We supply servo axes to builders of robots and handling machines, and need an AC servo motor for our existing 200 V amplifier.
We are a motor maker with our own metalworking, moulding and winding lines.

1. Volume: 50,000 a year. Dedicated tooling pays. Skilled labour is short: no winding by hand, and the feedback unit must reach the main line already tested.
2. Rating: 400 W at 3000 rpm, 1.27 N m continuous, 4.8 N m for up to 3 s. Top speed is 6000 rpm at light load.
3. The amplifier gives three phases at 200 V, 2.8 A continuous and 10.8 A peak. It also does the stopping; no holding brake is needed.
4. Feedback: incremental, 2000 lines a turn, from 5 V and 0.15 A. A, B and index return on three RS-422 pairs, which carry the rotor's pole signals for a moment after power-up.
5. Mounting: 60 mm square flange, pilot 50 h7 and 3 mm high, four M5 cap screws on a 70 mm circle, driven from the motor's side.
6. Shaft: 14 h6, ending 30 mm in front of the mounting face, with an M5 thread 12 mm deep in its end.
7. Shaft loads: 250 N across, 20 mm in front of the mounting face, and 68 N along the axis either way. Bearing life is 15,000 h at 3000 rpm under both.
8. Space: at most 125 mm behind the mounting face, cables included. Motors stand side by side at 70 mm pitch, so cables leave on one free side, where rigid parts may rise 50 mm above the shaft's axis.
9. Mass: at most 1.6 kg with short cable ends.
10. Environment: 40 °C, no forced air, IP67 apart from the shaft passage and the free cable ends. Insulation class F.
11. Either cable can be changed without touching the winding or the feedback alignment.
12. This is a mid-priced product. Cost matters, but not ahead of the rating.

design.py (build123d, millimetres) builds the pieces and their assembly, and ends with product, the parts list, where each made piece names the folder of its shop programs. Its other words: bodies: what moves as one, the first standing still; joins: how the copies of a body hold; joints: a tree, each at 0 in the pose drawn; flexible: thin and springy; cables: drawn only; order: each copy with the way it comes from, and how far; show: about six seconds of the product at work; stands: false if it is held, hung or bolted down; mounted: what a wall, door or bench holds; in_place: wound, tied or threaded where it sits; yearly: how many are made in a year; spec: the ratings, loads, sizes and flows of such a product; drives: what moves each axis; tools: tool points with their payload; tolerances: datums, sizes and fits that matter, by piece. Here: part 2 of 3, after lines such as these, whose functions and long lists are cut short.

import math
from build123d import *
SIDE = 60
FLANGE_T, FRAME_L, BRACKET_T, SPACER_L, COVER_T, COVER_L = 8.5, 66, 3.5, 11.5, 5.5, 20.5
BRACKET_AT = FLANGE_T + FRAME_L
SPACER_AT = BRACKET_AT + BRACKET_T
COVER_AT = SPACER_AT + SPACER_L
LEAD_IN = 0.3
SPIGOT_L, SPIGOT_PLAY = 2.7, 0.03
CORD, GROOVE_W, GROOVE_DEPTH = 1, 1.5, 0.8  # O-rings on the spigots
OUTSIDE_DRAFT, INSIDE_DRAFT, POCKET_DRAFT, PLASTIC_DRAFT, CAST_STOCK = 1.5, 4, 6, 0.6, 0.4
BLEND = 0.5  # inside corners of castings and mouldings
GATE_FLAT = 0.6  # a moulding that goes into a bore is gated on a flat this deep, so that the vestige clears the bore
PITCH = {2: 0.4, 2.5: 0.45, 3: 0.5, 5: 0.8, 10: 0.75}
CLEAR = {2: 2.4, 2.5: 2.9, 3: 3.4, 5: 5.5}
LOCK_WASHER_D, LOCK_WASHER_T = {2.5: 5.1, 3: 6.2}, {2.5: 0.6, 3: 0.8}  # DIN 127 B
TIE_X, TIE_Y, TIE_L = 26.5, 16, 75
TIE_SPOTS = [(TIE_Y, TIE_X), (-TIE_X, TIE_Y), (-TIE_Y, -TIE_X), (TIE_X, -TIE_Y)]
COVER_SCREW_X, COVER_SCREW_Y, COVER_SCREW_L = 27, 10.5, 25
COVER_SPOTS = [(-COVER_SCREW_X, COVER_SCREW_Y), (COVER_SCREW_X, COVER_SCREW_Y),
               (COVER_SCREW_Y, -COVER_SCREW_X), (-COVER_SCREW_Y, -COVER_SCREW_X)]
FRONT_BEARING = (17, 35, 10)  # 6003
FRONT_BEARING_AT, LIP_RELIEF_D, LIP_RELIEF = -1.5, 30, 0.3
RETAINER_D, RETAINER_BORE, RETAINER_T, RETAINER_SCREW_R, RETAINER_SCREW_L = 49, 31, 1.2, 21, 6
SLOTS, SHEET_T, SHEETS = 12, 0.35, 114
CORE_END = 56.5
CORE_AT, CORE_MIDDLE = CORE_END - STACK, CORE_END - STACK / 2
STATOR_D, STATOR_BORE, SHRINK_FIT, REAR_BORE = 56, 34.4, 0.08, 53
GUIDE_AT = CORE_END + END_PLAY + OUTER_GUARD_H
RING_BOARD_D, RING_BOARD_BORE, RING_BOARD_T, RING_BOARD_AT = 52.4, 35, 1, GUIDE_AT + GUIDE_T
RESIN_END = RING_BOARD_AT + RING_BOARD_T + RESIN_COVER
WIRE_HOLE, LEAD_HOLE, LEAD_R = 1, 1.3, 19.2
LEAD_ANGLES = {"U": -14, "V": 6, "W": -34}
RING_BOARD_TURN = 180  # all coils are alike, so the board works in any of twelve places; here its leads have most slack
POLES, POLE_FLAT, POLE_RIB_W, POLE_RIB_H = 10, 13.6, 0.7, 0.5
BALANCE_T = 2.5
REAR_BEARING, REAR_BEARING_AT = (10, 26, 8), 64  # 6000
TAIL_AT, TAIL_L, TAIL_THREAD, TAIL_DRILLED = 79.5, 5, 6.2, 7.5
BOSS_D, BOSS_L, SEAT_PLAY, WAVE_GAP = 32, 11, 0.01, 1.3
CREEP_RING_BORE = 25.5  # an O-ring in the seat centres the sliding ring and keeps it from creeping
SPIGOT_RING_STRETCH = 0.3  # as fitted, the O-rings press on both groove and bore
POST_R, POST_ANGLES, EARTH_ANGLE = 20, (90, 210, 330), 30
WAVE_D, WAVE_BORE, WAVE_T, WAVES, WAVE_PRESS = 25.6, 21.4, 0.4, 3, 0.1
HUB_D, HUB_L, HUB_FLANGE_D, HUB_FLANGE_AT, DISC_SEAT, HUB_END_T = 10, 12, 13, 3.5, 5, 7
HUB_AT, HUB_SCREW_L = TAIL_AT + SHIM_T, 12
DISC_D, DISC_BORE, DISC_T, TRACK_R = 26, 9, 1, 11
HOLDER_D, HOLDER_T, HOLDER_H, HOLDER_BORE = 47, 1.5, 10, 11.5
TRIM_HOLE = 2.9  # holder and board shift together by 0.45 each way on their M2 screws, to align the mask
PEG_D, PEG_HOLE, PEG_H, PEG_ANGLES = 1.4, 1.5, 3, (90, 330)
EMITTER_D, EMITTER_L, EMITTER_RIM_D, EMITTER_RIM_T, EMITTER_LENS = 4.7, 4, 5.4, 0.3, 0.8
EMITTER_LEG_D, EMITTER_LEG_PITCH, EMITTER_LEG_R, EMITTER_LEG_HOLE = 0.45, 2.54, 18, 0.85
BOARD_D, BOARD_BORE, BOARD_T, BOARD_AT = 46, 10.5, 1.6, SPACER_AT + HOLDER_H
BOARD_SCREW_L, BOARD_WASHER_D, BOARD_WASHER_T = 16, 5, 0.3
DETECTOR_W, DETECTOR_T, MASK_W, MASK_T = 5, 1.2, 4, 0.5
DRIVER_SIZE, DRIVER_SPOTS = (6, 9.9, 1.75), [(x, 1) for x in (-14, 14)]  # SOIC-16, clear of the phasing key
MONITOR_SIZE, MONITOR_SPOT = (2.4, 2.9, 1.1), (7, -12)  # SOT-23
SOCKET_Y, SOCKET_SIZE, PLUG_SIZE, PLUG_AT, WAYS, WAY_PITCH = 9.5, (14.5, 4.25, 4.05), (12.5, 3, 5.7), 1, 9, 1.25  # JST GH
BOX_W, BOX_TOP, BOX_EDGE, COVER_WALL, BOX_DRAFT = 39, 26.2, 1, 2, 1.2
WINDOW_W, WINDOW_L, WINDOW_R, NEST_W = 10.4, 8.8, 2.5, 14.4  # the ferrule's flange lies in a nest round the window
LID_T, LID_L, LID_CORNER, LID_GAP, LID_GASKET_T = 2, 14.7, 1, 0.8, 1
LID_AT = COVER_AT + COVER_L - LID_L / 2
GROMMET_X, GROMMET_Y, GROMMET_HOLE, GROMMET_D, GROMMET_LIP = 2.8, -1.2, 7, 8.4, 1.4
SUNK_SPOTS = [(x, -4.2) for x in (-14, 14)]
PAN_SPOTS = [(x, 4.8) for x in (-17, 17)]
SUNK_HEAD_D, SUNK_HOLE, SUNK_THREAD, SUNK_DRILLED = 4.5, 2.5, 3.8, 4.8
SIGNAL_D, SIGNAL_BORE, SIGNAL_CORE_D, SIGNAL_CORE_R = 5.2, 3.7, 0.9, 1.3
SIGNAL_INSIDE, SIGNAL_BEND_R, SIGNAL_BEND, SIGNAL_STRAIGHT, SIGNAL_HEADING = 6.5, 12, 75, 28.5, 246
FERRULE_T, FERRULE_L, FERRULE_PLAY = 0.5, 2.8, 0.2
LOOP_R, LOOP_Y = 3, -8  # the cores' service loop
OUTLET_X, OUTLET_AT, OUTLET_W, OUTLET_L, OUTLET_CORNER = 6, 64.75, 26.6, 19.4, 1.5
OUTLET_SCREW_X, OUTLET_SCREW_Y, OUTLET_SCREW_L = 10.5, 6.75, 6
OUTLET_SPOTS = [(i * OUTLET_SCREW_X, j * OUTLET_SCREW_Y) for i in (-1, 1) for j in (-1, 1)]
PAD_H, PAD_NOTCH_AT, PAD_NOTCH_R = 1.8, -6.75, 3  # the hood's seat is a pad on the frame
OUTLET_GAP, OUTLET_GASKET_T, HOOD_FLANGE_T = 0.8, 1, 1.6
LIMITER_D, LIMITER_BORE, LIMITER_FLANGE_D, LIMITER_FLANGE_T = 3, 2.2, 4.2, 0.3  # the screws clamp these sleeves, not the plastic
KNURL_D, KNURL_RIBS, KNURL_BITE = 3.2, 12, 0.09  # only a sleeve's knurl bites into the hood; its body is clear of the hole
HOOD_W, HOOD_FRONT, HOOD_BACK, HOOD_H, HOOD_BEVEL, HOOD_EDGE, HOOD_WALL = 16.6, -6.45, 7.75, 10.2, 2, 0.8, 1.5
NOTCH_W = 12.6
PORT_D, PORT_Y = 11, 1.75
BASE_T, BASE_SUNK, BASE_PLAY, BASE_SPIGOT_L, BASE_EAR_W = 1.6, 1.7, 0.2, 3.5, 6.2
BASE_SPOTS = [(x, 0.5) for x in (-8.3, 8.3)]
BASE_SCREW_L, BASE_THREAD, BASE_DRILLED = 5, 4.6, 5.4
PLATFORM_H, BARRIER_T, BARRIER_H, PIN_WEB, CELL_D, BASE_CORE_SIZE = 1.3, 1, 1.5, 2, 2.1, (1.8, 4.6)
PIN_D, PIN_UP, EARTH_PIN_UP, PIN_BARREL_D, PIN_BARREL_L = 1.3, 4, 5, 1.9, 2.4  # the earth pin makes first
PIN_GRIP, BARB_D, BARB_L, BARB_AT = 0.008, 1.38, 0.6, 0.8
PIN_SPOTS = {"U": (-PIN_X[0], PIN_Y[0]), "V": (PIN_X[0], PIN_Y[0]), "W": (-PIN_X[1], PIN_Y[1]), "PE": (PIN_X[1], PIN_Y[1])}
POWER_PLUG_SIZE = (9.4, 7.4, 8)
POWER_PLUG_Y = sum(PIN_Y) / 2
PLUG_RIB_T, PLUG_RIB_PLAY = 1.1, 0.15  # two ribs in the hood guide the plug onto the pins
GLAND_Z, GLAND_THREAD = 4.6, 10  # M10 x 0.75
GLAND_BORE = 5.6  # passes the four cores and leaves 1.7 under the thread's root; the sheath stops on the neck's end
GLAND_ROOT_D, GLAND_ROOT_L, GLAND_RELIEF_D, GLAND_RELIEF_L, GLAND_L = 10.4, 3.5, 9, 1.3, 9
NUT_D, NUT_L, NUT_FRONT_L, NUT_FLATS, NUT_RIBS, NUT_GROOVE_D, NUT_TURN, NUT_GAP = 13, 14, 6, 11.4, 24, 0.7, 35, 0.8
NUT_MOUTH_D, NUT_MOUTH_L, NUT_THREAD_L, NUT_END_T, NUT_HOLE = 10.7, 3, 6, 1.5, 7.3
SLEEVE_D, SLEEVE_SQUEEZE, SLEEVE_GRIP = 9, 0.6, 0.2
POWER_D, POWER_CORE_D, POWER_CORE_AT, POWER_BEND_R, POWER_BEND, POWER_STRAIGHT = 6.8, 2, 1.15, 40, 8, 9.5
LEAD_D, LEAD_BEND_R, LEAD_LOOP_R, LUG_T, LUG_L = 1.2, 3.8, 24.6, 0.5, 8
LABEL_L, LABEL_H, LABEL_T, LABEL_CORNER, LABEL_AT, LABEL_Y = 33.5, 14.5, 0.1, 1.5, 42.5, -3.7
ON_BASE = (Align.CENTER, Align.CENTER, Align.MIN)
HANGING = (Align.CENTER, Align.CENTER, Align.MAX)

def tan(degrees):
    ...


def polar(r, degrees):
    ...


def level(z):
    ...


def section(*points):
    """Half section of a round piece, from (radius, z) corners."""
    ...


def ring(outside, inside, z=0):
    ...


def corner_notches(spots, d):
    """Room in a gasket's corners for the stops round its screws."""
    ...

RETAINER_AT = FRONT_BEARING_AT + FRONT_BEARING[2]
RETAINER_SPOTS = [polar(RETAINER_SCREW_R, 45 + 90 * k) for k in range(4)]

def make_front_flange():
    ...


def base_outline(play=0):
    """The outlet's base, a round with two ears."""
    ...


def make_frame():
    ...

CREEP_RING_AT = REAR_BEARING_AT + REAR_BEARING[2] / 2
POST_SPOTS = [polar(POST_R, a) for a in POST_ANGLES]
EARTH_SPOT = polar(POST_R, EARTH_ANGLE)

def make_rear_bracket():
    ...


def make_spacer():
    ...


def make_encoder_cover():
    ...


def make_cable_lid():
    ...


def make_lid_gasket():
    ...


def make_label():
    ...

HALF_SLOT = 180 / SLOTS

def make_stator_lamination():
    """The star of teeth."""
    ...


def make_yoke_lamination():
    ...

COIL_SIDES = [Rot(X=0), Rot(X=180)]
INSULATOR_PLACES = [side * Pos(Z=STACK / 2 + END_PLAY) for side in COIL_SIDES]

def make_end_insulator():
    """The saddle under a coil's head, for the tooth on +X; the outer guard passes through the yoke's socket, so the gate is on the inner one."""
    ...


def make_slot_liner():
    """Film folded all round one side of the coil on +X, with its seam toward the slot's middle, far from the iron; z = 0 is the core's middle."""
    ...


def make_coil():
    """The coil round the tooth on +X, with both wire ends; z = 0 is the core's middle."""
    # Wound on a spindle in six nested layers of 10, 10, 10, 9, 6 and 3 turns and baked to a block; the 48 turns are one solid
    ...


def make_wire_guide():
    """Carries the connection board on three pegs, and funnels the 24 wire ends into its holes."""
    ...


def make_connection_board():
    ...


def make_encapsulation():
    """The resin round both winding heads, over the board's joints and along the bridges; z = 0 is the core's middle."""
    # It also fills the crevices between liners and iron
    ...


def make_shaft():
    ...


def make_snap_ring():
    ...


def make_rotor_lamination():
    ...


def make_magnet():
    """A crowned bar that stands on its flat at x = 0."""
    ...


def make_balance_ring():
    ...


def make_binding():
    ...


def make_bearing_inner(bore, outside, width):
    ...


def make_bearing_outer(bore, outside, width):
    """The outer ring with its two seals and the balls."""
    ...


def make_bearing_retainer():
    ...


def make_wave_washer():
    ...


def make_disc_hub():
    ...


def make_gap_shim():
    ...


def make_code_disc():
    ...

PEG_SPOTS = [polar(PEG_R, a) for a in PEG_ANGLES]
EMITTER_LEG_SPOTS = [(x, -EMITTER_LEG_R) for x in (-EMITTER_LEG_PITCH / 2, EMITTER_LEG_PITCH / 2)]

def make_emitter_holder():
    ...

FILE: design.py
def make_emitter():
    """TO-46 can with a lens, its two legs bent out and up to the board; z = 0 is the top of its rim."""
    with BuildPart() as emitter:
        Cylinder(EMITTER_D / 2, EMITTER_L + EMITTER_LENS, align=ON_BASE)
        fillet(emitter.edges().sort_by(Axis.Z)[-1], EMITTER_LENS)
        Cylinder(EMITTER_RIM_D / 2, EMITTER_RIM_T, align=HANGING)
        for x, _ in EMITTER_LEG_SPOTS:
            with BuildLine():
                FilletPolyline((x, 0, 0), (x, 0, -0.75), (x, TRACK_R - EMITTER_LEG_R, -0.75),
                               (x, TRACK_R - EMITTER_LEG_R, HOLDER_H - HOLDER_T + BOARD_T + 0.8), radius=0.4)
            with BuildSketch(), Locations((x, 0)):
                Circle(EMITTER_LEG_D / 2)
            sweep()
    return emitter.part


def make_encoder_board():
    with BuildPart() as board:
        extrude(ring(BOARD_D, BOARD_BORE), BOARD_T)
        with Locations(*POST_SPOTS):
            Hole(TRIM_HOLE / 2)
        with Locations(*PEG_SPOTS):
            Hole(PEG_HOLE / 2)
        with Locations(*EMITTER_LEG_SPOTS):
            Hole(EMITTER_LEG_HOLE / 2)
    return board.part


def make_chip(width, thickness):
    with BuildPart() as chip:
        Box(width, width, thickness, align=HANGING)
    return chip.part


def make_rear_chip(size):
    """A chip on the board's rear, drawn as a block that takes in its legs."""
    with BuildPart() as chip:
        Box(*size, align=ON_BASE)
    return chip.part


def make_encoder_plug():
    with BuildPart() as plug:
        Box(*PLUG_SIZE, align=ON_BASE)
        with Locations((0, PLUG_SIZE[1] / 2)):
            Box(3, 2.3, PLUG_SIZE[2], align=ON_BASE)  # latch, which also keys it
    return plug.part


def make_encoder_socket():
    with BuildPart() as socket:
        Box(*SOCKET_SIZE, align=ON_BASE)
        with Locations((0, 0, PLUG_AT)):
            add(make_encoder_plug(), mode=Mode.SUBTRACT)
    return socket.part


def make_grommet():
    with BuildPart() as grommet:
        r, lip, waist = SIGNAL_D / 2 - 0.1, GROMMET_D / 2, GROMMET_HOLE / 2 + 0.15
        revolve(section((r, -GROMMET_LIP), (lip, -GROMMET_LIP), (lip, 0), (waist, 0), (waist, LID_T), (lip, LID_T),
                        (lip, LID_T + GROMMET_LIP), (r, LID_T + GROMMET_LIP)), Axis.Z)
        fillet([e for e in grommet.edges().filter_by(GeomType.CIRCLE).group_by(SortBy.RADIUS)[-1] if not -0.1 < e.center().Z < LID_T + 0.1], 0.8)
    return grommet.part


def cable_path(straight, radius, bend, rest):
    """A cable that comes up the Z axis to the origin, and bends toward +X there."""
    with BuildLine(Plane.XZ) as path:
        Line((0, -straight), (0, 0))
        arc = JernArc((0, 0), (0, 1), radius, -bend)
        PolarLine(arc @ 1, rest, 90 - bend)
    return path.wire()


SIGNAL_PATH = (SIGNAL_INSIDE, SIGNAL_BEND_R, SIGNAL_BEND, SIGNAL_STRAIGHT)


def make_encoder_cable():
    """The sheath; its cores stand under "cables"."""
    with BuildPart() as sheath:
        sweep(ring(SIGNAL_D, SIGNAL_BORE, -SIGNAL_INSIDE), cable_path(*SIGNAL_PATH))
    return sheath.part


def make_ferrule():
    """Its oblong flange is shut in the cover's nest, against pull, push and twist."""
    with BuildPart() as ferrule:
        extrude(ring(SIGNAL_D + 2 * FERRULE_T, SIGNAL_D), -FERRULE_L)
        with BuildSketch():
            RectangleRounded(NEST_W - 2 * FERRULE_PLAY, WINDOW_L - 2 * FERRULE_PLAY, WINDOW_R - FERRULE_PLAY)
            Circle(SIGNAL_D / 2, mode=Mode.SUBTRACT)
        extrude(amount=-FERRULE_T)
    return ferrule.part


# ---- Power outlet
def outlet_outline(z=0):
    """The plate of gasket and hood, notched for the gland nut."""
    with BuildSketch(level(z)) as sketch:
        RectangleRounded(OUTLET_W, OUTLET_L, OUTLET_CORNER)
        add(nut_notch(), mode=Mode.SUBTRACT)
    return sketch.sketch


def nut_notch(length=5):
    flare = length * tan(3)
    with BuildSketch() as sketch:
        Polygon((NOTCH_W / 2, HOOD_FRONT), (-NOTCH_W / 2, HOOD_FRONT), (-NOTCH_W / 2 - flare, HOOD_FRONT - length),
                (NOTCH_W / 2 + flare, HOOD_FRONT - length), align=None)
    return sketch.sketch


PLATFORM_AT = BASE_T + PLATFORM_H
PIN_AT = PLATFORM_AT - PIN_WEB
BASE_FLAT_AT = PORT_Y + (PORT_D - BASE_PLAY) / 2 - GATE_FLAT


def barrier(grow=0):
    """A T of ribs between the pins."""
    with BuildSketch() as sketch:
        with Locations((0, POWER_PLUG_Y)):
            Rectangle(POWER_PLUG_SIZE[0] - 1 + 2 * grow, BARRIER_T + 2 * grow)
            Rectangle(BARRIER_T + 2 * grow, POWER_PLUG_SIZE[1] / 2 - 0.5 + grow, align=(Align.CENTER, Align.MIN))
    return sketch.sketch


def base_cells():
    """A cell of its own for each crimp barrel, and a core between them."""
    with BuildPart() as cells:
        with Locations(level(PIN_AT)), Locations(*PIN_SPOTS.values()):
            Cone(CELL_D / 2 + 0.05, CELL_D / 2, BASE_SPIGOT_L + PIN_AT, align=HANGING)
        with BuildSketch(level(-BASE_SPIGOT_L)):
            RectangleRounded(*BASE_CORE_SIZE, 0.8)
        extrude(amount=BASE_SPIGOT_L, taper=1)
    return cells.part


def make_outlet_base():
    """z = 0 is the underside of its ears."""
    with BuildPart() as base:
        extrude(base_outline(BASE_PLAY), BASE_T)
        with Locations((0, PORT_Y)):
            Cone((PORT_D - BASE_PLAY) / 2 - 0.04, (PORT_D - BASE_PLAY) / 2, BASE_SPIGOT_L, align=HANGING)
        # The flat for its gate, drafted along the spigot
        with BuildSketch(Plane.YZ):
            Polygon((BASE_FLAT_AT - BASE_SPIGOT_L * tan(PLASTIC_DRAFT), -BASE_SPIGOT_L), (PORT_D, -BASE_SPIGOT_L), (PORT_D, BASE_T),
                    (BASE_FLAT_AT, BASE_T), (BASE_FLAT_AT, 0), align=None)
        extrude(amount=PORT_D / 2, both=True, mode=Mode.SUBTRACT)
        with BuildSketch(level(BASE_T)):
            with Locations((0, POWER_PLUG_Y)):
                Rectangle(*POWER_PLUG_SIZE[:2])
            with Locations((0, PORT_Y)):
                Circle((PORT_D - BASE_PLAY) / 2, mode=Mode.INTERSECT)
        extrude(amount=PLATFORM_H)
        extrude(level(PLATFORM_AT) * barrier(), BARRIER_H)
        add(base_cells(), mode=Mode.SUBTRACT)
        with Locations(*PIN_SPOTS.values()):
            Hole((PIN_D - PIN_GRIP) / 2)
        with Locations(level(BASE_T)), Locations(*BASE_SPOTS):
            CounterSinkHole(CLEAR[2] / 2, SUNK_HEAD_D / 2, counter_sink_angle=90)
    return base.part


def make_compression_limiter():
    """z = 0 is the underside of its flange."""
    with BuildPart() as limiter:
        extrude(ring(LIMITER_FLANGE_D, LIMITER_BORE), LIMITER_FLANGE_T)
        extrude(ring(LIMITER_D, LIMITER_BORE), -HOOD_FLANGE_T - OUTLET_GAP)
        with BuildSketch(), PolarLocations(LIMITER_D / 2, KNURL_RIBS):
            Circle((KNURL_D - LIMITER_D) / 2)
        extrude(amount=-HOOD_FLANGE_T)
    return limiter.part


def make_outlet_gasket():
    with BuildPart() as gasket:
        with BuildSketch():
            add(outlet_outline())
            add(hood_outline(HOOD_WALL), mode=Mode.SUBTRACT)
            add(corner_notches(OUTLET_SPOTS, LIMITER_D), mode=Mode.SUBTRACT)
        extrude(amount=OUTLET_GASKET_T)
    return gasket.part


def hood_outline(inset, ahead=0):
    x, front, back = HOOD_W / 2 - inset, HOOD_FRONT + inset - ahead, HOOD_BACK - inset
    bevel = HOOD_BEVEL + ahead - inset / 2
    with BuildSketch() as sketch:
        Polygon((x - bevel, front), (x, front + bevel), (x, back), (-x, back), (-x, front + bevel), (bevel - x, front), align=None)
        fillet(sketch.vertices().group_by(Axis.Y)[-1], 1)
    return sketch.sketch


GLAND = Plane(origin=(0, HOOD_FRONT, GLAND_Z), x_dir=(1, 0, 0), z_dir=(0, -1, 0))
GLAND_NECK = [(GLAND_THREAD / 2 - 0.5, GLAND_L), (GLAND_THREAD / 2, GLAND_L - 0.5), (GLAND_THREAD / 2, GLAND_ROOT_L + GLAND_RELIEF_L),
              (GLAND_RELIEF_D / 2, GLAND_ROOT_L + GLAND_RELIEF_L), (GLAND_RELIEF_D / 2, GLAND_ROOT_L)]


def gland_bore():
    with BuildPart() as bore:
        with Locations(GLAND.offset(-HOOD_WALL - 0.5)):
            Cone(GLAND_BORE / 2 - 0.05, GLAND_BORE / 2 + 0.06, GLAND_L + HOOD_WALL + 1, align=ON_BASE)
    return bore.part


def plug_ribs():
    """One on each side wall, with a lead-in at the hood's mouth."""
    with BuildPart() as ribs:
        with BuildSketch(level(HOOD_H - HOOD_WALL)), Locations((0, POWER_PLUG_Y)), PolarLocations(POWER_PLUG_SIZE[0] / 2 + PLUG_RIB_PLAY, 2):
            Rectangle(HOOD_W / 2, PLUG_RIB_T, align=(Align.MIN, Align.CENTER))
        extrude(amount=HOOD_WALL - HOOD_H, taper=PLASTIC_DRAFT)
        chamfer(ribs.edges().group_by(Axis.Z)[0].filter_by(Axis.Y), 2 * LEAD_IN)
    return ribs.part


def hood_room():
    with BuildPart() as room:
        extrude(hood_outline(HOOD_WALL), HOOD_H - HOOD_WALL, taper=1)
        fillet(room.edges().group_by(Axis.Z)[-1], BLEND)
        add(plug_ribs(), mode=Mode.SUBTRACT)
    return room.part


def make_outlet_hood():
    with BuildPart() as hood:
        extrude(hood_outline(0, 0.4), HOOD_H, taper=1)
        split(bisect_by=GLAND, keep=Keep.BOTTOM)
        fillet([e for e in hood.edges().group_by(Axis.Z)[-1] if e.center().Y > HOOD_FRONT + 0.01], HOOD_EDGE)
        with BuildSketch():
            RectangleRounded(OUTLET_W, OUTLET_L, OUTLET_CORNER)
        extrude(amount=HOOD_FLANGE_T, taper=2)
        extrude(nut_notch(), HOOD_H, mode=Mode.SUBTRACT)
        root = [(GLAND_ROOT_D / 2 - GLAND_ROOT_L * tan(PLASTIC_DRAFT), GLAND_ROOT_L), (GLAND_ROOT_D / 2, 0)]
        revolve(GLAND.location * section((0, GLAND_L), *GLAND_NECK, *root, (0, 0)), Axis(GLAND.origin, GLAND.z_dir))
        add(hood_room(), mode=Mode.SUBTRACT)
        add(gland_bore(), mode=Mode.SUBTRACT)
        with Locations(*OUTLET_SPOTS):
            Hole((KNURL_D - KNURL_BITE) / 2)
    return hood.part


NUT_CORE_D = GLAND_THREAD - PITCH[GLAND_THREAD]


def nut_body():
    """The outside of the gland nut; z = 0 is its open end."""
    ribbed = NUT_L - NUT_FRONT_L
    with BuildPart() as nut:
        with BuildSketch(level(ribbed)):
            Circle(NUT_D / 2)
            with PolarLocations(NUT_D / 2 + 0.05, NUT_RIBS, 180 / NUT_RIBS):
                Circle(NUT_GROOVE_D / 2, mode=Mode.SUBTRACT)
        extrude(amount=-ribbed, taper=PLASTIC_DRAFT)
        with BuildSketch(level(ribbed)):
            Circle(NUT_D / 2 - 0.05)
            Rectangle(NUT_FLATS, NUT_FLATS, mode=Mode.INTERSECT)
        extrude(amount=NUT_FRONT_L, taper=PLASTIC_DRAFT)
        chamfer(nut.edges().group_by(Axis.Z)[-1], 0.4)
    return nut.part


def nut_room():
    """The inside of the gland nut before it is tapped."""
    floor = NUT_L - NUT_END_T
    with BuildPart() as room:
        revolve(section((0, 0), (NUT_MOUTH_D / 2, 0), (NUT_MOUTH_D / 2 - 0.05, NUT_MOUTH_L), (NUT_CORE_D / 2, NUT_MOUTH_L), (NUT_CORE_D / 2 - 0.09, floor),
                        (NUT_HOLE / 2, floor), (NUT_HOLE / 2 - 0.05, NUT_L), (0, NUT_L)), Axis.Z)
    return room.part


def make_gland_nut():
    with BuildPart() as nut:
        add(nut_body())
        add(nut_room(), mode=Mode.SUBTRACT)
        Cylinder(GLAND_THREAD / 2, NUT_MOUTH_L + NUT_THREAD_L, align=ON_BASE, mode=Mode.SUBTRACT)
    return nut.part


SLEEVE_L = NUT_GAP + NUT_L - NUT_END_T - GLAND_L + SLEEVE_SQUEEZE


def make_gland_sleeve():
    with BuildPart() as sleeve:
        extrude(ring(SLEEVE_D, POWER_D - SLEEVE_GRIP), SLEEVE_L)
    return sleeve.part


POWER_PATH = (NUT_GAP + NUT_L + 1 - GLAND_L, POWER_BEND_R, POWER_BEND, POWER_STRAIGHT)


def make_power_cable():
    """The sheath; its cores stand under "cables"."""
    with BuildPart() as sheath:
        with BuildSketch(level(-POWER_PATH[0])):
            Circle(POWER_D / 2)
            with GridLocations(2 * POWER_CORE_AT, 2 * POWER_CORE_AT, 2, 2):
                Circle(POWER_CORE_D / 2 + 0.05, mode=Mode.SUBTRACT)
        sweep(path=cable_path(*POWER_PATH))
    return sheath.part


def make_contact_pin(up=PIN_UP):
    """z = 0 is the shoulder of its crimp barrel."""
    with BuildPart() as pin:
        Cylinder(PIN_D / 2, PIN_WEB + up, align=ON_BASE)
        chamfer(pin.edges().sort_by(Axis.Z)[-1], LEAD_IN)
        Cylinder(PIN_BARREL_D / 2, PIN_BARREL_L, align=HANGING)
        # The barb bites into the outlet's base
        with Locations((0, 0, BARB_AT)):
            Cone(BARB_D / 2, PIN_D / 2, BARB_L, align=ON_BASE)
    return pin.part


def make_earth_pin():
    return make_contact_pin(EARTH_PIN_UP)


def make_power_plug():
    with BuildPart() as plug:
        with Locations((0, POWER_PLUG_Y)):
            Box(*POWER_PLUG_SIZE, align=ON_BASE)
        with Locations(*PIN_SPOTS.values()):
            Cylinder(PIN_D / 2, EARTH_PIN_UP + 0.5, align=ON_BASE, mode=Mode.SUBTRACT)
        extrude(barrier(0.1), BARRIER_H + 0.2, mode=Mode.SUBTRACT)
    return plug.part


def make_earth_lug():
    with BuildPart() as lug:
        with BuildSketch():
            Circle(2.8)
            Rectangle(LUG_L, 2, align=(Align.MIN, Align.CENTER))
            Circle(1.6, mode=Mode.SUBTRACT)
        extrude(amount=LUG_T)
        with BuildSketch(Plane.YZ.offset(LUG_L)), Locations((0, 1.2)):
            Circle(1.1)
        extrude(amount=-3.5)
    return lug.part


# ---- Standard parts
def shank(d, length):
    with BuildPart() as part:
        Cylinder(d / 2, length, align=HANGING)
        chamfer(part.edges().sort_by(Axis.Z)[0], 0.12 * d)
    return part.part


def cross_recess(d, z):
    with BuildPart() as recess:
        with BuildSketch(level(z)):
            Rectangle(1.1 * d, 0.25 * d)
            Rectangle(0.25 * d, 1.1 * d)
        extrude(amount=-0.45 * d)
    return recess.part


def make_cap_screw(d, length):
    """ISO 4762"""
    head, key = {2: (3.8, 1.5), 2.5: (4.5, 2), 3: (5.5, 2.5)}[d]
    with BuildPart() as screw:
        Cylinder(head / 2, d, align=ON_BASE)
        chamfer(screw.edges().sort_by(Axis.Z)[-1], 0.08 * d)
        with BuildSketch(level(d)):
            RegularPolygon(key / 2, 6, major_radius=False)
        extrude(amount=-0.55 * d, mode=Mode.SUBTRACT)
        add(shank(d, length))
    return screw.part


def make_pan_screw(d, length):
    """ISO 7045"""
    head, height = {2: (4, 1.6), 2.5: (5, 2.1), 3: (5.6, 2.4)}[d]
    with BuildPart() as screw:
        Cylinder(head / 2, height, align=ON_BASE)
        fillet(screw.edges().sort_by(Axis.Z)[-1], 0.55 * height)
        add(cross_recess(d, height), mode=Mode.SUBTRACT)
        add(shank(d, length))
    return screw.part


def make_button_screw(length):
    """ISO 7380 M2.5"""
    d, head, height, key = 2.5, 4.7, 1.4, 1.5
    with BuildPart() as screw:
        Cylinder(head / 2, height, align=ON_BASE)
        fillet(screw.edges().sort_by(Axis.Z)[-1], 0.85 * height)
        with BuildSketch(level(height)):
            RegularPolygon(key / 2, 6, major_radius=False)
        extrude(amount=-0.6 * height, mode=Mode.SUBTRACT)
        add(shank(d, length))
    return screw.part


def make_sunk_screw(d, length):
    """ISO 10642"""
    with BuildPart() as screw:
        Cone(d / 2, 1.12 * d, 0.62 * d, align=HANGING)
        add(shank(d, length))
        with BuildSketch():
            RegularPolygon(0.32 * d, 6, major_radius=False)
        extrude(amount=-0.44 * d, mode=Mode.SUBTRACT)
    return screw.part


def make_lock_washer(d):
    """DIN 127 B, as pressed flat"""
    with BuildPart() as washer:
        extrude(ring(LOCK_WASHER_D[d], d + 0.1), LOCK_WASHER_T[d])
        Box(d + 1, 0.2, 3 * LOCK_WASHER_T[d], align=(Align.MIN, Align.CENTER, Align.CENTER), mode=Mode.SUBTRACT)
    return washer.part


def make_board_washer():
    """ISO 7089 M2"""
    with BuildPart() as washer:
        extrude(ring(BOARD_WASHER_D, 2.2), BOARD_WASHER_T)
    return washer.part


def make_o_ring(bore):
    with BuildPart() as o_ring:
        Torus((bore + CORD) / 2, CORD / 2)
    return o_ring.part


# ---- Places
MOTOR = Plane(origin=(0, 0, SIDE / 2), x_dir=(-1, 0, 0), z_dir=(0, 1, 0)).location
OUTLET = Pos(OUTLET_X, OUTLET_AT, SIDE + PAD_H)
BASE = OUTLET * Pos(Z=-BASE_SUNK)
HOOD = OUTLET * Pos(Z=OUTLET_GAP)
NECK = HOOD * GLAND.location
LID = Pos(0, LID_AT, SIDE / 2 + BOX_TOP + LID_GAP)
GROMMET = LID * Pos(GROMMET_X, GROMMET_Y)
SIGNAL_CABLE = GROMMET * Pos(Z=LID_T) * Rot(Z=SIGNAL_HEADING)
POWER_CABLE = NECK * Pos(Z=GLAND_L + POWER_PATH[0]) * Rot(Z=90)


def at(z, spot=(0, 0), turn=0):
    """A place in the motor frame."""
    return MOTOR * Pos(*spot, z) * Rot(Z=turn)


LUG = at(BRACKET_AT - SPIGOT_L, EARTH_SPOT, EARTH_ANGLE - 90) * Rot(X=180)

if __name__ == "__main__":
    stator_sheet, rotor_sheet, insulator, liner, coil = make_stator_lamination(), make_rotor_lamination(), make_end_insulator(), make_slot_liner(), make_coil()
    magnet, balance, pin, label, spigot_ring = make_magnet(), make_balance_ring(), make_contact_pin(), make_label(), make_o_ring(REAR_BORE - 2 * CORD + SPIGOT_RING_STRETCH)
    tie_screw, cover_screw, outlet_screw = make_cap_screw(3, TIE_L), make_cap_screw(2.5, COVER_SCREW_L), make_cap_screw(2, OUTLET_SCREW_L)
    board_screw, sunk_screw, pan_screw, lock_washer = make_pan_screw(2, BOARD_SCREW_L), make_sunk_screw(2, 6), make_pan_screw(2.5, 8), make_lock_washer(2.5)
    retainer_screw, base_screw, board_washer = make_button_screw(RETAINER_SCREW_L), make_sunk_screw(2, BASE_SCREW_L), make_board_washer()
    yoke_sheet, limiter, driver = make_yoke_lamination(), make_compression_limiter(), make_rear_chip(DRIVER_SIZE)
    tooth_places = [at(CORE_MIDDLE, turn=2 * k * HALF_SLOT) for k in range(SLOTS)]
    assembly = Compound(children=[
        at(0) * make_front_flange(),  # Front flange-1
        at(FLANGE_T) * make_frame(),  # Frame-1
        at(BRACKET_AT) * make_rear_bracket(),  # Rear bracket-1
        at(SPACER_AT) * make_spacer(),  # Spacer-1
        at(COVER_AT) * make_encoder_cover(),  # Encoder cover-1
        *[at(SPACER_AT, spot) * tie_screw for spot in TIE_SPOTS],  # Tie screw
        *[at(COVER_AT + COVER_T, spot) * cover_screw for spot in COVER_SPOTS],  # Cover screw
        at(FLANGE_T + GROOVE_W / 2) * make_o_ring(STATOR_D - 2 * CORD),  # Flange O-ring-1
        *[at(z) * spigot_ring for z in (BRACKET_AT - GROOVE_W / 2, SPACER_AT + GROOVE_W / 2, COVER_AT - GROOVE_W / 2)],  # Spigot O-ring
        *[at(CORE_AT + k * SHEET_T) * stator_sheet for k in range(SHEETS)],  # Stator lamination
        *[at(CORE_AT + k * SHEET_T) * yoke_sheet for k in range(SHEETS)],  # Yoke lamination
        *[tooth * end * insulator for tooth in tooth_places for end in INSULATOR_PLACES],  # End insulator
        *[tooth * side * liner for tooth in tooth_places for side in COIL_SIDES],  # Slot liner
        *[tooth * coil for tooth in tooth_places],  # Coil
        at(GUIDE_AT, turn=RING_BOARD_TURN) * make_wire_guide(),  # Wire guide-1
        at(RING_BOARD_AT, turn=RING_BOARD_TURN) * make_connection_board(),  # Connection board-1
        at(CORE_MIDDLE) * make_encapsulation(),  # Encapsulation-1
        at(0) * make_shaft(),  # Shaft-1
        *[at(CORE_AT + k * SHEET_T) * rotor_sheet for k in range(SHEETS)],  # Rotor lamination
        *[at(CORE_AT, turn=k * 360 / POLES) * Pos(X=POLE_FLAT) * magnet for k in range(POLES)],  # Magnet
        *[at(z) * balance for z in (CORE_AT - BALANCE_T, CORE_END)],  # Balance ring
        at(CORE_AT - BALANCE_T) * make_binding(),  # Magnet binding-1
        at(FRONT_BEARING_AT) * make_bearing_outer(*FRONT_BEARING),  # Front bearing outer ring-1
        at(FRONT_BEARING_AT) * make_bearing_inner(*FRONT_BEARING),  # Front bearing inner ring-1
        at(FRONT_BEARING_AT) * make_snap_ring(),  # Snap ring-1
        at(RETAINER_AT) * make_bearing_retainer(),  # Bearing retainer-1
        *[at(RETAINER_AT + RETAINER_T, spot) * retainer_screw for spot in RETAINER_SPOTS],  # Retainer screw
        at(REAR_BEARING_AT) * make_bearing_outer(*REAR_BEARING),  # Rear bearing outer ring-1
        at(REAR_BEARING_AT) * make_bearing_inner(*REAR_BEARING),  # Rear bearing inner ring-1
        at(CREEP_RING_AT) * make_o_ring(CREEP_RING_BORE),  # Bearing O-ring-1
        at(REAR_BEARING_AT + REAR_BEARING[2] - WAVE_PRESS) * make_wave_washer(),  # Wave washer-1
        LUG * make_earth_lug(),  # Earth lug-1
        LUG * Pos(Z=LUG_T) * make_lock_washer(3),  # Earth washer-1
        LUG * Pos(Z=LUG_T + LOCK_WASHER_T[3]) * make_pan_screw(3, 6),  # Earth screw-1
        at(TAIL_AT) * make_gap_shim(),  # Gap shim-1
        at(HUB_AT) * make_disc_hub(),  # Disc hub-1
        at(HUB_AT + DISC_SEAT) * make_code_disc(),  # Code disc-1
        at(HUB_AT + HUB_L) * make_lock_washer(3),  # Hub washer-1

        at(HUB_AT + HUB_L + LOCK_WASHER_T[3]) * make_pan_screw(3, HUB_SCREW_L),  # Hub screw-1
        at(SPACER_AT) * make_emitter_holder(),  # Emitter holder-1
        at(SPACER_AT + HOLDER_T, (0, -TRACK_R)) * make_emitter(),  # Emitter-1
        at(BOARD_AT) * make_encoder_board(),  # Encoder board-1
        at(BOARD_AT, (0, -TRACK_R)) * make_chip(DETECTOR_W, DETECTOR_T),  # Detector-1
        at(BOARD_AT - DETECTOR_T, (0, -TRACK_R)) * make_chip(MASK_W, MASK_T),  # Mask-1
        *[at(BOARD_AT + BOARD_T, spot) * board_washer for spot in POST_SPOTS],  # Board washer
        *[at(BOARD_AT + BOARD_T + BOARD_WASHER_T, spot) * board_screw for spot in POST_SPOTS],  # Board screw
        *[at(BOARD_AT + BOARD_T, spot) * driver for spot in DRIVER_SPOTS],  # Line driver
        at(BOARD_AT + BOARD_T, MONITOR_SPOT) * make_rear_chip(MONITOR_SIZE),  # Supply monitor-1
        at(BOARD_AT + BOARD_T, (0, SOCKET_Y)) * make_encoder_socket(),  # Encoder socket-1
        at(BOARD_AT + BOARD_T + PLUG_AT, (0, SOCKET_Y)) * make_encoder_plug(),  # Encoder plug-1
        LID * Pos(Z=-(LID_GAP + LID_GASKET_T) / 2) * make_lid_gasket(),  # Lid gasket-1
        LID * make_cable_lid(),  # Cable lid-1
        *[LID * Pos(*spot, LID_T) * sunk_screw for spot in SUNK_SPOTS],  # Lid sunk screw
        *[LID * Pos(*spot, LID_T) * lock_washer for spot in PAN_SPOTS],  # Lid washer
        *[LID * Pos(*spot, LID_T + LOCK_WASHER_T[2.5]) * pan_screw for spot in PAN_SPOTS],  # Lid pan screw
        GROMMET * make_grommet(),  # Grommet-1
        SIGNAL_CABLE * make_encoder_cable(),  # Encoder cable sheath-1
        GROMMET * Pos(Z=-GROMMET_LIP) * make_ferrule(),  # Ferrule-1
        BASE * make_outlet_base(),  # Outlet base-1
        *[BASE * Pos(*spot, BASE_T) * base_screw for spot in BASE_SPOTS],  # Base screw
        *[BASE * Pos(*PIN_SPOTS[phase], PIN_AT) * pin for phase in LEAD_ANGLES],  # Contact pin
        BASE * Pos(*PIN_SPOTS["PE"], PIN_AT) * make_earth_pin(),  # Earth pin-1
        BASE * Pos(Z=PLATFORM_AT) * make_power_plug(),  # Power plug-1
        OUTLET * Pos(Z=(OUTLET_GAP - OUTLET_GASKET_T) / 2) * make_outlet_gasket(),  # Outlet gasket-1
        HOOD * make_outlet_hood(),  # Outlet hood-1
        *[HOOD * Pos(*spot, HOOD_FLANGE_T) * limiter for spot in OUTLET_SPOTS],  # Compression limiter
        *[HOOD * Pos(*spot, HOOD_FLANGE_T + LIMITER_FLANGE_T) * outlet_screw for spot in OUTLET_SPOTS],  # Outlet screw
        NECK * Pos(Z=GLAND_L - SLEEVE_SQUEEZE / 2) * make_gland_sleeve(),  # Gland sleeve-1
        NECK * Pos(Z=NUT_GAP) * Rot(Z=NUT_TURN) * make_gland_nut(),  # Gland nut-1
        POWER_CABLE * make_power_cable(),  # Power cable sheath-1
        *[Plane(origin=(way * SIDE / 2, LABEL_AT, SIDE / 2 + LABEL_Y), x_dir=(0, 1, 0), z_dir=(way, 0, 0)).location * label for way in (1, -1)],  # Label
    ])


# ---- Wiring
def lead(d, finish, *points):
    """A wire through (place, point, direction), each given in that place's frame."""
    return {"d": d, "finish": finish, "through": [
        ["housing", [round(v, 2) for v in (place * Pos(*point)).position], [round(v, 3) for v in (place * Pos(*way)).position - place.position]]
        for place, point, way in points]}


def in_sheath(place, path, x, y):
    """Points of a core that lies at x, y in a sheath, from just outside the cut end inward."""
    straight, radius, bend, rest = path
    points = []
    for angle, beyond in ((bend, rest + 0.6), (bend, 0), (bend / 2, 0), (0, 0), (0, -straight)):
        c, s = polar(1, angle)
        points.append((place, (radius - (radius - x) * c + beyond * s, y, (radius - x) * s + beyond * c), (-s, 0, -c)))
    return points


def power_core(finish, up, left):
    x, y = up * POWER_CORE_AT, left * POWER_CORE_AT
    into_plug = (HOOD, (-y, POWER_PLUG_Y - POWER_PLUG_SIZE[1] / 2, GLAND_Z + x), (0, 1, 0))
    return lead(POWER_CORE_D, finish, *in_sheath(POWER_CABLE, POWER_PATH, x, y), into_plug)


def round_boss(r, degrees, z, way):
    """A point of a lead that runs round the rear bearing's boss; way is +1 or -1."""
    return MOTOR, (*polar(r, degrees), z), (*polar(way, degrees + 90), 0)


def into_pin(name):
    """A lead's last bend, up through the port into its pin's cell."""
    x, y = PIN_SPOTS[name]
    mouth = -BASE_SPIGOT_L - (LEAD_D if x > 0 else 0)  # the far pins' leads pass under the near ones
    return [(BASE, (x - LEAD_BEND_R, y, mouth - LEAD_BEND_R), (1, 0, 0)), (BASE, (x, y, mouth), (0, 0, 1)), (BASE, (x, y, PIN_AT - PIN_BARREL_L), (0, 0, 1))]


def phase_lead(phase, finish, z):
    """It lies along the frame's wall the long way round; drawn in to the boss, it lets its pin come 20 out of the port."""
    start = RING_BOARD_TURN + LEAD_ANGLES[phase]
    risen = start + math.degrees(LEAD_BEND_R / LEAD_R)
    return lead(LEAD_D, finish, *[(MOTOR, (*polar(LEAD_R, start), height), (0, 0, 1)) for height in (RING_BOARD_AT, RESIN_END)],
                round_boss(LEAD_R, risen, RESIN_END + LEAD_BEND_R, 1), *[round_boss(LEAD_LOOP_R, a, z, 1) for a in range(round(risen) + 40, 385, 30)],
                round_boss(LEAD_LOOP_R, 400, z, 1), *into_pin(phase))


def signal_core(way, finish):
    rank = way - WAYS // 2
    place = (0, 0.5, 3.5, 1.5, 2.5)[abs(rank)]  # in eighths of a turn; the outer cores go to the outer ways
    x, y = polar(SIGNAL_CORE_R if rank else 0, -SIGNAL_HEADING - 90 - math.copysign(45 * place, rank))
    across, top, down, up = rank * WAY_PITCH, BOARD_AT + BOARD_T + PLUG_AT + PLUG_SIZE[2], (0, -1, 0), (0, 1, 0)
    # The loop lets the cover stand off while the plug is pushed in
    loop = [(SOCKET_Y, 3, down), (LOOP_Y, 3, down), (LOOP_Y - LOOP_R, 2, (0, 0, -1)), (LOOP_Y, 1, up), (SOCKET_Y - LOOP_R, 1, up), (SOCKET_Y, 0, (0, 0, -1))]
    return lead(SIGNAL_CORE_D, finish, *in_sheath(SIGNAL_CABLE, SIGNAL_PATH, x, y),
                *[(MOTOR, (across, height, top + radii * LOOP_R), way) for height, radii, way in loop])


def earth_lead(finish):
    """A pigtail on the bracket. It is drawn out through the port while the bracket closes, and its slack is pushed back afterwards."""
    inner, low = BOSS_D / 2 + LEAD_D, RESIN_END + LEAD_D
    return lead(LEAD_D, finish, (LUG, (LUG_L, 0, 1.2), (1, 0, 0)), round_boss(LEAD_LOOP_R - LEAD_D, -16, BRACKET_AT - SPIGOT_L - 1.2, -1),
                (MOTOR, (*polar(LEAD_R + 0.9, -27), low + 2 * LEAD_D), (*polar(-0.73, -27), -0.68)), *[round_boss(inner, a, low, 1) for a in (-15, 15, 45)], *into_pin("PE"))


def copies(name, count):
    return [f"{name}-{k + 1}" for k in range(count)]


def put(names, way, travel):
    return {"put": [names] if isinstance(names, str) else names, "from": way, "travel": travel}


def thread(male, d, start, end):
    return {"male": male, "d": d, "pitch": PITCH[d], "from": list(start), "to": list(end)}


def outward(degrees):
    x, z = polar(1, degrees)
    return [-x, 0, z]


FRONT, REAR, ABOVE, BELOW = [0, -1, 0], [0, 1, 0], [0, 0, 1], [0, 0, -1]
STATOR_SHEETS, YOKE_SHEETS, ROTOR_SHEETS = (copies(name, SHEETS) for name in ("Stator lamination", "Yoke lamination", "Rotor lamination"))
COILS, MAGNETS, PINS = copies("Coil", SLOTS), copies("Magnet", POLES), copies("Contact pin", len(LEAD_ANGLES)) + ["Earth pin-1"]
INSULATORS, LINERS = copies("End insulator", 2 * SLOTS), copies("Slot liner", 2 * SLOTS)
LIMITERS = copies("Compression limiter", len(OUTLET_SPOTS))
CAST, CORE_STEEL, BLACK = "aluminium A380", "electrical steel M270-35A", "#1c1c1e plastic"

product = {
    "name": "AC servo motor, 400 W, 60 mm flange",
    "yearly": 50000,
    "pieces": {
        "Front flange": {"folder": "front_flange", "material": CAST, "finish": "aluminium"},
        "Frame": {"folder": "frame", "material": "aluminium 6063-T6", "finish": "#1c1c1e paint"},
        "Rear bracket": {"folder": "rear_bracket", "material": CAST, "finish": "aluminium"},
        "Spacer": {"folder": "spacer", "material": "PBT-GF30 V0", "finish": BLACK},
        "Encoder cover": {"folder": "encoder_cover", "material": CAST, "finish": "aluminium"},
        "Cable lid": {"folder": "cable_lid", "material": CAST, "finish": "aluminium"},
        # Gaskets and sleeve are 50 Shore A
        "Lid gasket": {"folder": "lid_gasket", "material": "rubber NBR", "finish": "black rubber"},
        # All laminations have an insulating coat, and are glued as they are stacked
        "Stator lamination": {"folder": "stator_lamination", "material": CORE_STEEL, "finish": "steel"},
        "Yoke lamination": {"folder": "yoke_lamination", "material": CORE_STEEL, "finish": "steel"},
        "Rotor lamination": {"folder": "rotor_lamination", "material": CORE_STEEL, "finish": "steel"},
        "End insulator": {"folder": "end_insulator", "material": "PBT-GF30 V0", "finish": "white plastic"},
        "Wire guide": {"folder": "wire_guide", "material": "PBT-GF30 V0", "finish": "white plastic"},
        "Connection board": {"folder": "connection_board", "material": "FR4", "finish": "green plastic"},
        "Shaft": {"folder": "shaft", "material": "steel C45", "finish": "steel"},
        "Bearing retainer": {"folder": "bearing_retainer", "material": "stainless steel 304", "finish": "steel"},
        "Balance ring": {"folder": "balance_ring", "material": "brass C360", "finish": "brass"},
        "Disc hub": {"folder": "disc_hub", "material": "aluminium 6061-T6", "finish": "aluminium"},
        "Emitter holder": {"folder": "emitter_holder", "material": "PBT-GF30 V0", "finish": BLACK},
        "Encoder board": {"folder": "encoder_board", "material": "FR4", "finish": "green plastic"},
        "Outlet base": {"folder": "outlet_base", "material": "PBT-GF30 V0", "finish": BLACK},
        "Outlet gasket": {"folder": "outlet_gasket", "material": "rubber NBR", "finish": "black rubber"},
        "Outlet hood": {"folder": "outlet_hood", "material": "PBT-GF30 V0", "finish": BLACK,
                        "threads": [thread(True, GLAND_THREAD, GLAND.offset(GLAND_L).origin, GLAND.offset(GLAND_ROOT_L + GLAND_RELIEF_L).origin)]},
        "Gland nut": {"folder": "gland_nut", "material": "PBT-GF30 V0", "finish": BLACK,
                      "threads": [thread(False, GLAND_THREAD, (0, 0, NUT_MOUTH_L), (0, 0, NUT_MOUTH_L + NUT_THREAD_L))]},
        "Gland sleeve": {"folder": "gland_sleeve", "material": "rubber NBR", "finish": "black rubber"},
        "Label": {"folder": "label", "material": "PET", "finish": "#c4c4c0 plastic"},
        "Coil": {"bought": "self-bonding enamelled copper winding wire 0.53 mm, 0.6 overall, class F: 48 turns", "material": "copper", "finish": "copper", "grams": 10},
        "Slot liner": {"bought": "pre-creased slot insulation, polyester film 0.2 mm, class F", "material": "PET", "finish": "white plastic"},
        "Encapsulation": {"bought": "epoxy potting resin, mineral-filled, class F", "material": "resin", "finish": "#2a2a2a plastic", "grams": 19},
        "Magnet": {"bought": "NdFeB magnet N48SH, crowned bar 7.9 x 3 x 39.5, nickel-plated", "material": "steel", "finish": "nickel", "grams": 6.5},
        "Magnet binding": {"bought": "glass banding tape 0.2 mm, resin-impregnated", "material": "resin", "finish": "#b9b58f plastic", "grams": 1.8},
        # Both bearings have C3 clearance. Each outer ring includes the balls and both seals
        "Front bearing outer ring": {"bought": "BEARING 6003", "finish": "steel"},
        "Front bearing inner ring": {"bought": "BEARING 6003", "finish": "steel"},
        "Rear bearing outer ring": {"bought": "BEARING 6000", "finish": "steel"},
        "Rear bearing inner ring": {"bought": "BEARING 6000", "finish": "steel"},
        "Snap ring": {"bought": "circlip without lugs for a 17 mm shaft, 1 thick", "material": "spring steel", "finish": "blackened steel", "flexible": True},
        # Drawn nearly at its fitted height
        "Wave washer": {"bought": "wave spring washer 25.6 x 21.4 x 0.4, 3 waves, 1.9 free, 50 N at 1.3", "material": "spring steel", "finish": "blackened steel", "flexible": True},
        "Gap shim": {"bought": "precision shim ring 6 x 8 x 0.5", "material": "stainless steel 304", "finish": "steel"},
        "Code disc": {"bought": "encoder disc, chrome on glass, 26 x 9 x 1, 2000 lines with index and 10-pole tracks", "material": "glass", "finish": "clear", "grams": 1.2},
        "Mask": {"bought": "encoder phase mask, chrome on glass, 4 x 4 x 0.5", "material": "glass", "finish": "clear", "grams": 0.03},
        "Emitter": {"bought": "infrared LED 850 nm 50 mA, TO-46 with collimating lens", "finish": "brass", "grams": 0.4},
        "Detector": {"bought": "six-channel photodiode array with comparators, 5 V 10 mA, 5 x 5", "finish": "black plastic", "grams": 0.1},
        "Line driver": {"bought": "quad RS-422 line driver with three-state outputs and both enables, 5 V, 125 C, SOIC-16", "finish": "black plastic", "grams": 0.15},
        "Supply monitor": {"bought": "supply monitor 4 V, reset held low for 0.2 s, 105 C, SOT-23", "finish": "black plastic", "grams": 0.01},
        "Encoder socket": {"bought": "JST GH socket BM09B-GHS, 9 ways, 1 A", "material": "PA6", "finish": "white plastic", "grams": 0.3},
        "Encoder plug": {"bought": "JST GH plug GHR-09V with crimp contacts, 9 ways, 1 A", "material": "PA6", "finish": "white plastic", "grams": 0.2},
        # Each cable is bought whole; its sheath is a piece and its cores are listed as cables
        "Encoder cable sheath": {"bought": "sheath of encoder cable 4 x 2 x 0.14 mm2, shielded, 5.2 mm", "material": "TPE", "finish": "black rubber"},
        "Power cable sheath": {"bought": "sheath of motor cable 4 x 0.75 mm2, 300 V, 6.8 mm", "material": "TPE", "finish": "black rubber"},
        "Grommet": {"bought": "cable grommet 5 x 7 x 2, NBR", "material": "rubber NBR", "finish": "black rubber"},
        "Ferrule": {"bought": "crimp ferrule with oblong flange for 5.2 mm cable", "material": "brass", "finish": "nickel"},
        "Contact pin": {"bought": "pin contact 1.3 mm with barb and crimp barrel, gold-plated, 13 A", "material": "brass", "finish": "brass"},
        "Earth pin": {"bought": "leading pin contact 1.3 mm with barb and crimp barrel, gold-plated, 13 A", "material": "brass", "finish": "brass"},
        "Compression limiter": {"bought": "flanged compression limiter for M2, 3 x 2.4, knurled to 3.2", "material": "stainless steel 304", "finish": "blackened steel"},
        "Power plug": {"bought": "angled plug insert with 4 crimp sockets 1.3 mm, 250 V 13 A", "material": "PA6", "finish": "white plastic", "grams": 1},
        "Earth lug": {"bought": "ring terminal M3, tinned copper", "material": "copper", "finish": "zinc steel"},
        "Earth washer": {"bought": "spring lock washer DIN 127 B M3", "material": "spring steel", "finish": "zinc steel"},
        "Hub washer": {"bought": "spring lock washer DIN 127 B M3", "material": "spring steel", "finish": "zinc steel"},
        "Lid washer": {"bought": "spring lock washer DIN 127 B M2.5", "material": "spring steel", "finish": "nickel"},
        "Flange O-ring": {"bought": f"ORING {STATOR_D - 2 * CORD}x{CORD}"},
        "Spigot O-ring": {"bought": f"ORING {REAR_BORE - 2 * CORD}x{CORD}"},
        "Bearing O-ring": {"bought": f"ORING {CREEP_RING_BORE}x{CORD}"},
        "Tie screw": {"bought": f"ISO4762 M3x{TIE_L}", "finish": "blackened steel"},
        "Cover screw": {"bought": f"ISO4762 M2.5x{COVER_SCREW_L}", "finish": "blackened steel"},
        "Outlet screw": {"bought": f"ISO4762 M2x{OUTLET_SCREW_L}", "finish": "blackened steel"},
        "Retainer screw": {"bought": f"ISO7380 M2.5x{RETAINER_SCREW_L}"},
        "Board screw": {"bought": f"ISO7045 M2x{BOARD_SCREW_L}"},
        "Board washer": {"bought": "ISO7089 M2"},
        "Base screw": {"bought": f"ISO10642 M2x{BASE_SCREW_L}"},
        "Hub screw": {"bought": f"ISO7045 M3x{HUB_SCREW_L}"},
        "Earth screw": {"bought": "ISO7045 M3x6"},
        "Lid sunk screw": {"bought": "ISO10642 M2x6", "finish": "nickel"},
        "Lid pan screw": {"bought": "ISO7045 M2.5x8", "finish": "nickel"},
    },
    "bodies": {
        "housing": ["Front flange-1"],
        "rotor": ["Shaft-1", *ROTOR_SHEETS, *MAGNETS, *copies("Balance ring", 2), "Magnet binding-1", "Front bearing inner ring-1",
                  "Snap ring-1", "Rear bearing inner ring-1", "Gap shim-1", "Disc hub-1", "Code disc-1", "Hub washer-1", "Hub screw-1"],
    },
    "joins": [
        # Screws without a lock washer are set with removable threadlocker, which has no join here
        # The yoke is heated and shrunk on the teeth, the frame on the yoke, and the rotor's core and rings on the shaft
        *[[star, yoke, "press"] for star, yoke in zip(STATOR_SHEETS, YOKE_SHEETS)],
        *[[sheet, "Frame-1", "press"] for sheet in YOKE_SHEETS],
        *[[a, b, "glue"] for sheets in (STATOR_SHEETS, YOKE_SHEETS, ROTOR_SHEETS) for a, b in zip(sheets, sheets[1:])],
        # The wire's bonding coat holds each coil to its insulators and liners
        *[[COILS[k // 2], part, "glue"] for parts in (INSULATORS, LINERS) for k, part in enumerate(parts)],
        *[[coil, "Connection board-1", "solder"] for coil in COILS],
        *[["Encapsulation-1", part, "glue"] for part in ("Frame-1", "Wire guide-1", "Connection board-1", *COILS)],
        *[[part, "Shaft-1", "press"] for part in (*ROTOR_SHEETS, *copies("Balance ring", 2), "Front bearing inner ring-1", "Rear bearing inner ring-1")],
        *[[magnet, "Balance ring-1", "glue"] for magnet in MAGNETS],
        *[["Magnet binding-1", part, "glue"] for part in copies("Balance ring", 2)],
        # The front bearing's outer ring is also set with retaining compound
        ["Front bearing outer ring-1", "Front flange-1", "press"],
        ["Code disc-1", "Disc hub-1", "glue"],
        ["Emitter-1", "Emitter holder-1", "glue"],
        ["Emitter-1", "Encoder board-1", "solder"],
        ["Encoder board-1", "Emitter holder-1", "glue"],
        ["Detector-1", "Encoder board-1", "solder"],
        ["Mask-1", "Detector-1", "glue"],
        ["Encoder socket-1", "Encoder board-1", "solder"],
        *[[chip, "Encoder board-1", "solder"] for chip in (*copies("Line driver", 2), "Supply monitor-1")],
        # The plug latches in its socket
        ["Encoder plug-1", "Encoder socket-1", "press"],
        ["Ferrule-1", "Encoder cable sheath-1", "crimp"],
        # The grommet is buttoned into the lid, and the gland nut squeezes the sleeve onto the cable
        ["Grommet-1", "Cable lid-1", "press"],
        ["Encoder cable sheath-1", "Grommet-1", "press"],
        ["Power cable sheath-1", "Gland sleeve-1", "press"],
        # The pins are barbed into the base; in the plug, sprung sockets grip them
        *[[pin, part, "press"] for pin in PINS for part in ("Outlet base-1", "Power plug-1")],
        *[[limiter, "Outlet hood-1", "press"] for limiter in LIMITERS],
        *[[label, "Frame-1", "glue"] for label in copies("Label", 2)],
    ],
    "joints": [{"name": "shaft", "type": "hinge", "on": "housing", "moves": "rotor", "at": [0, 0, SIDE / 2], "axis": FRONT}],
    # Direct drive: with magnets at 90 C, 2.8 A give 1.35 N m and 10.8 A give 4.9; at 6000 rpm the cold winding returns 186 V
    "drives": [{"joint": "shaft", "by": ["Coil-1", "Magnet-1"], "rated": 1.27, "peak": 4.8, "speed": 36000, "brake": False}],
    "tools": [{"on": "Shaft-1", "at": [0, -20, SIDE / 2], "payload_kg": 25}],
    # Power: the amplifier gives U, V, W at 200 V, 2.8 A rated and 10.8 A peak. Power cable, plug, pins, three leads, connection board, 12 coils in star.
    # Coils round the stator: U+ U- V- V+ W+ W- U- U+ V+ V- W- W+; 1.55 ohms a phase. The peak lasts 3 s at most.
    # Earth: green-yellow core, plug, fourth pin, lead, lug on the bare rear bracket; the screws bond flange, frame (end faces unpainted), cover and lid.
    # Encoder: the amplifier gives 5 V, 0.15 A. Encoder cable, plug, board, emitter; A, B and index return on three RS-422 pairs.
    # Two line drivers share the pairs. The monitor's reset enables the first, with the pole signals, while low, and the second, with A, B and index, once high.
    # The emitter runs at 30 mA. The board's tracks, resistors and capacitors are not drawn.
    # The motor has no brake, fan or heat sensor; fuses, overload trip and stop circuit are the amplifier's, in the cabinet.
    # The encoder cable's ninth core is the shield's bare drain wire
    "cables": [
        power_core("#8a2018 plastic", -1, -1), power_core("white plastic", -1, 1), power_core("black plastic", 1, -1), power_core("#58a820 plastic", 1, 1),
        phase_lead("U", "#8a2018 plastic", RESIN_END + LEAD_D), phase_lead("V", "white plastic", RESIN_END + 2 * LEAD_D), phase_lead("W", "black plastic", RESIN_END + 3 * LEAD_D),
        earth_lead("#58a820 plastic"),
        *[signal_core(way, colour + " plastic") for way, colour in enumerate(
            ("#b02820", "#202020", "#2848a8", "#704020", "#b0b0b0", "#208040", "#703890", "#e8e8e8", "#d0b020"))],
    ],
    "order": [
        # The sheets are stacked and bonded on a mandrel, and the core's bore is then reamed as a whole
        {"group": "rotor core", "steps": [{"put": ROTOR_SHEETS[:1]}, *[put(sheet, REAR, 10) for sheet in ROTOR_SHEETS[1:]]]},
        {"group": "rotor", "steps": [
            {"put": ["Shaft-1"]},
            # At 180 C, rings and core drop onto their seat without force
            *[put(part, REAR, 75) for part in ("Balance ring-1", "@rotor core", "Balance ring-2")],
            *[put(magnet, outward(k * 360 / POLES), 15) for k, magnet in enumerate(MAGNETS)],
            {"put": ["Magnet binding-1"], "in_place": "wound"},
            put(["Rear bearing inner ring-1", "Rear bearing outer ring-1"], REAR, 25)]},
        # Each coil is wound in the open, on a mandrel that carries its insulators and liners; the liners' flaps are folded shut over it
        *[{"group": f"coil {k + 1}", "steps": [
            {"put": [LINERS[2 * k]]},
            put(INSULATORS[2 * k], REAR, 10),
            put(INSULATORS[2 * k + 1], FRONT, 10),
            put(LINERS[2 * k + 1], outward(2 * k * HALF_SLOT - 90), 10),
            {"put": [coil], "in_place": "wound"}]} for k, coil in enumerate(COILS)],
        {"group": "yoke", "steps": [{"put": YOKE_SHEETS[:1]}, *[put(sheet, REAR, 10) for sheet in YOKE_SHEETS[1:]]]},
        # The three phase leads, with their pins crimped on, are soldered to the board on the bench
        {"group": "terminal ring", "steps": [{"put": ["Wire guide-1"]}, put("Connection board-1", REAR, 10)]},
        {"group": "stator", "steps": [
            {"put": STATOR_SHEETS[:1]},
            *[put(sheet, REAR, 10) for sheet in STATOR_SHEETS[1:]],
            *[put(f"@coil {k + 1}", outward(2 * k * HALF_SLOT), 15) for k in range(SLOTS)],
            put("@yoke", FRONT, 50),
            put("@terminal ring", REAR, 15)]},
        # A mandrel keeps the resin out of the bore, and a bung out of the port; the leads are then passed out through the port
        {"group": "wound frame", "steps": [
            {"put": ["Frame-1"]},
            put("@stator", FRONT, 60),
            {"put": ["Encapsulation-1"], "in_place": "poured"}]},
        # The pins hang out of the port on their leads when they are pushed into the base
        {"group": "socket", "steps": [{"put": ["Outlet base-1"]}, put(PINS, BELOW, 12)]},
        {"group": "bracket", "steps": [
            {"put": ["Rear bracket-1"]},
            put("Spigot O-ring-1", FRONT, 15),
            put("Spigot O-ring-2", REAR, 10),
            put("Wave washer-1", FRONT, 15),
            put("Bearing O-ring-1", FRONT, 15),
            put("Earth lug-1", FRONT, 15),
            put("Earth washer-1", FRONT, 15),
            put("Earth screw-1", FRONT, 15)]},
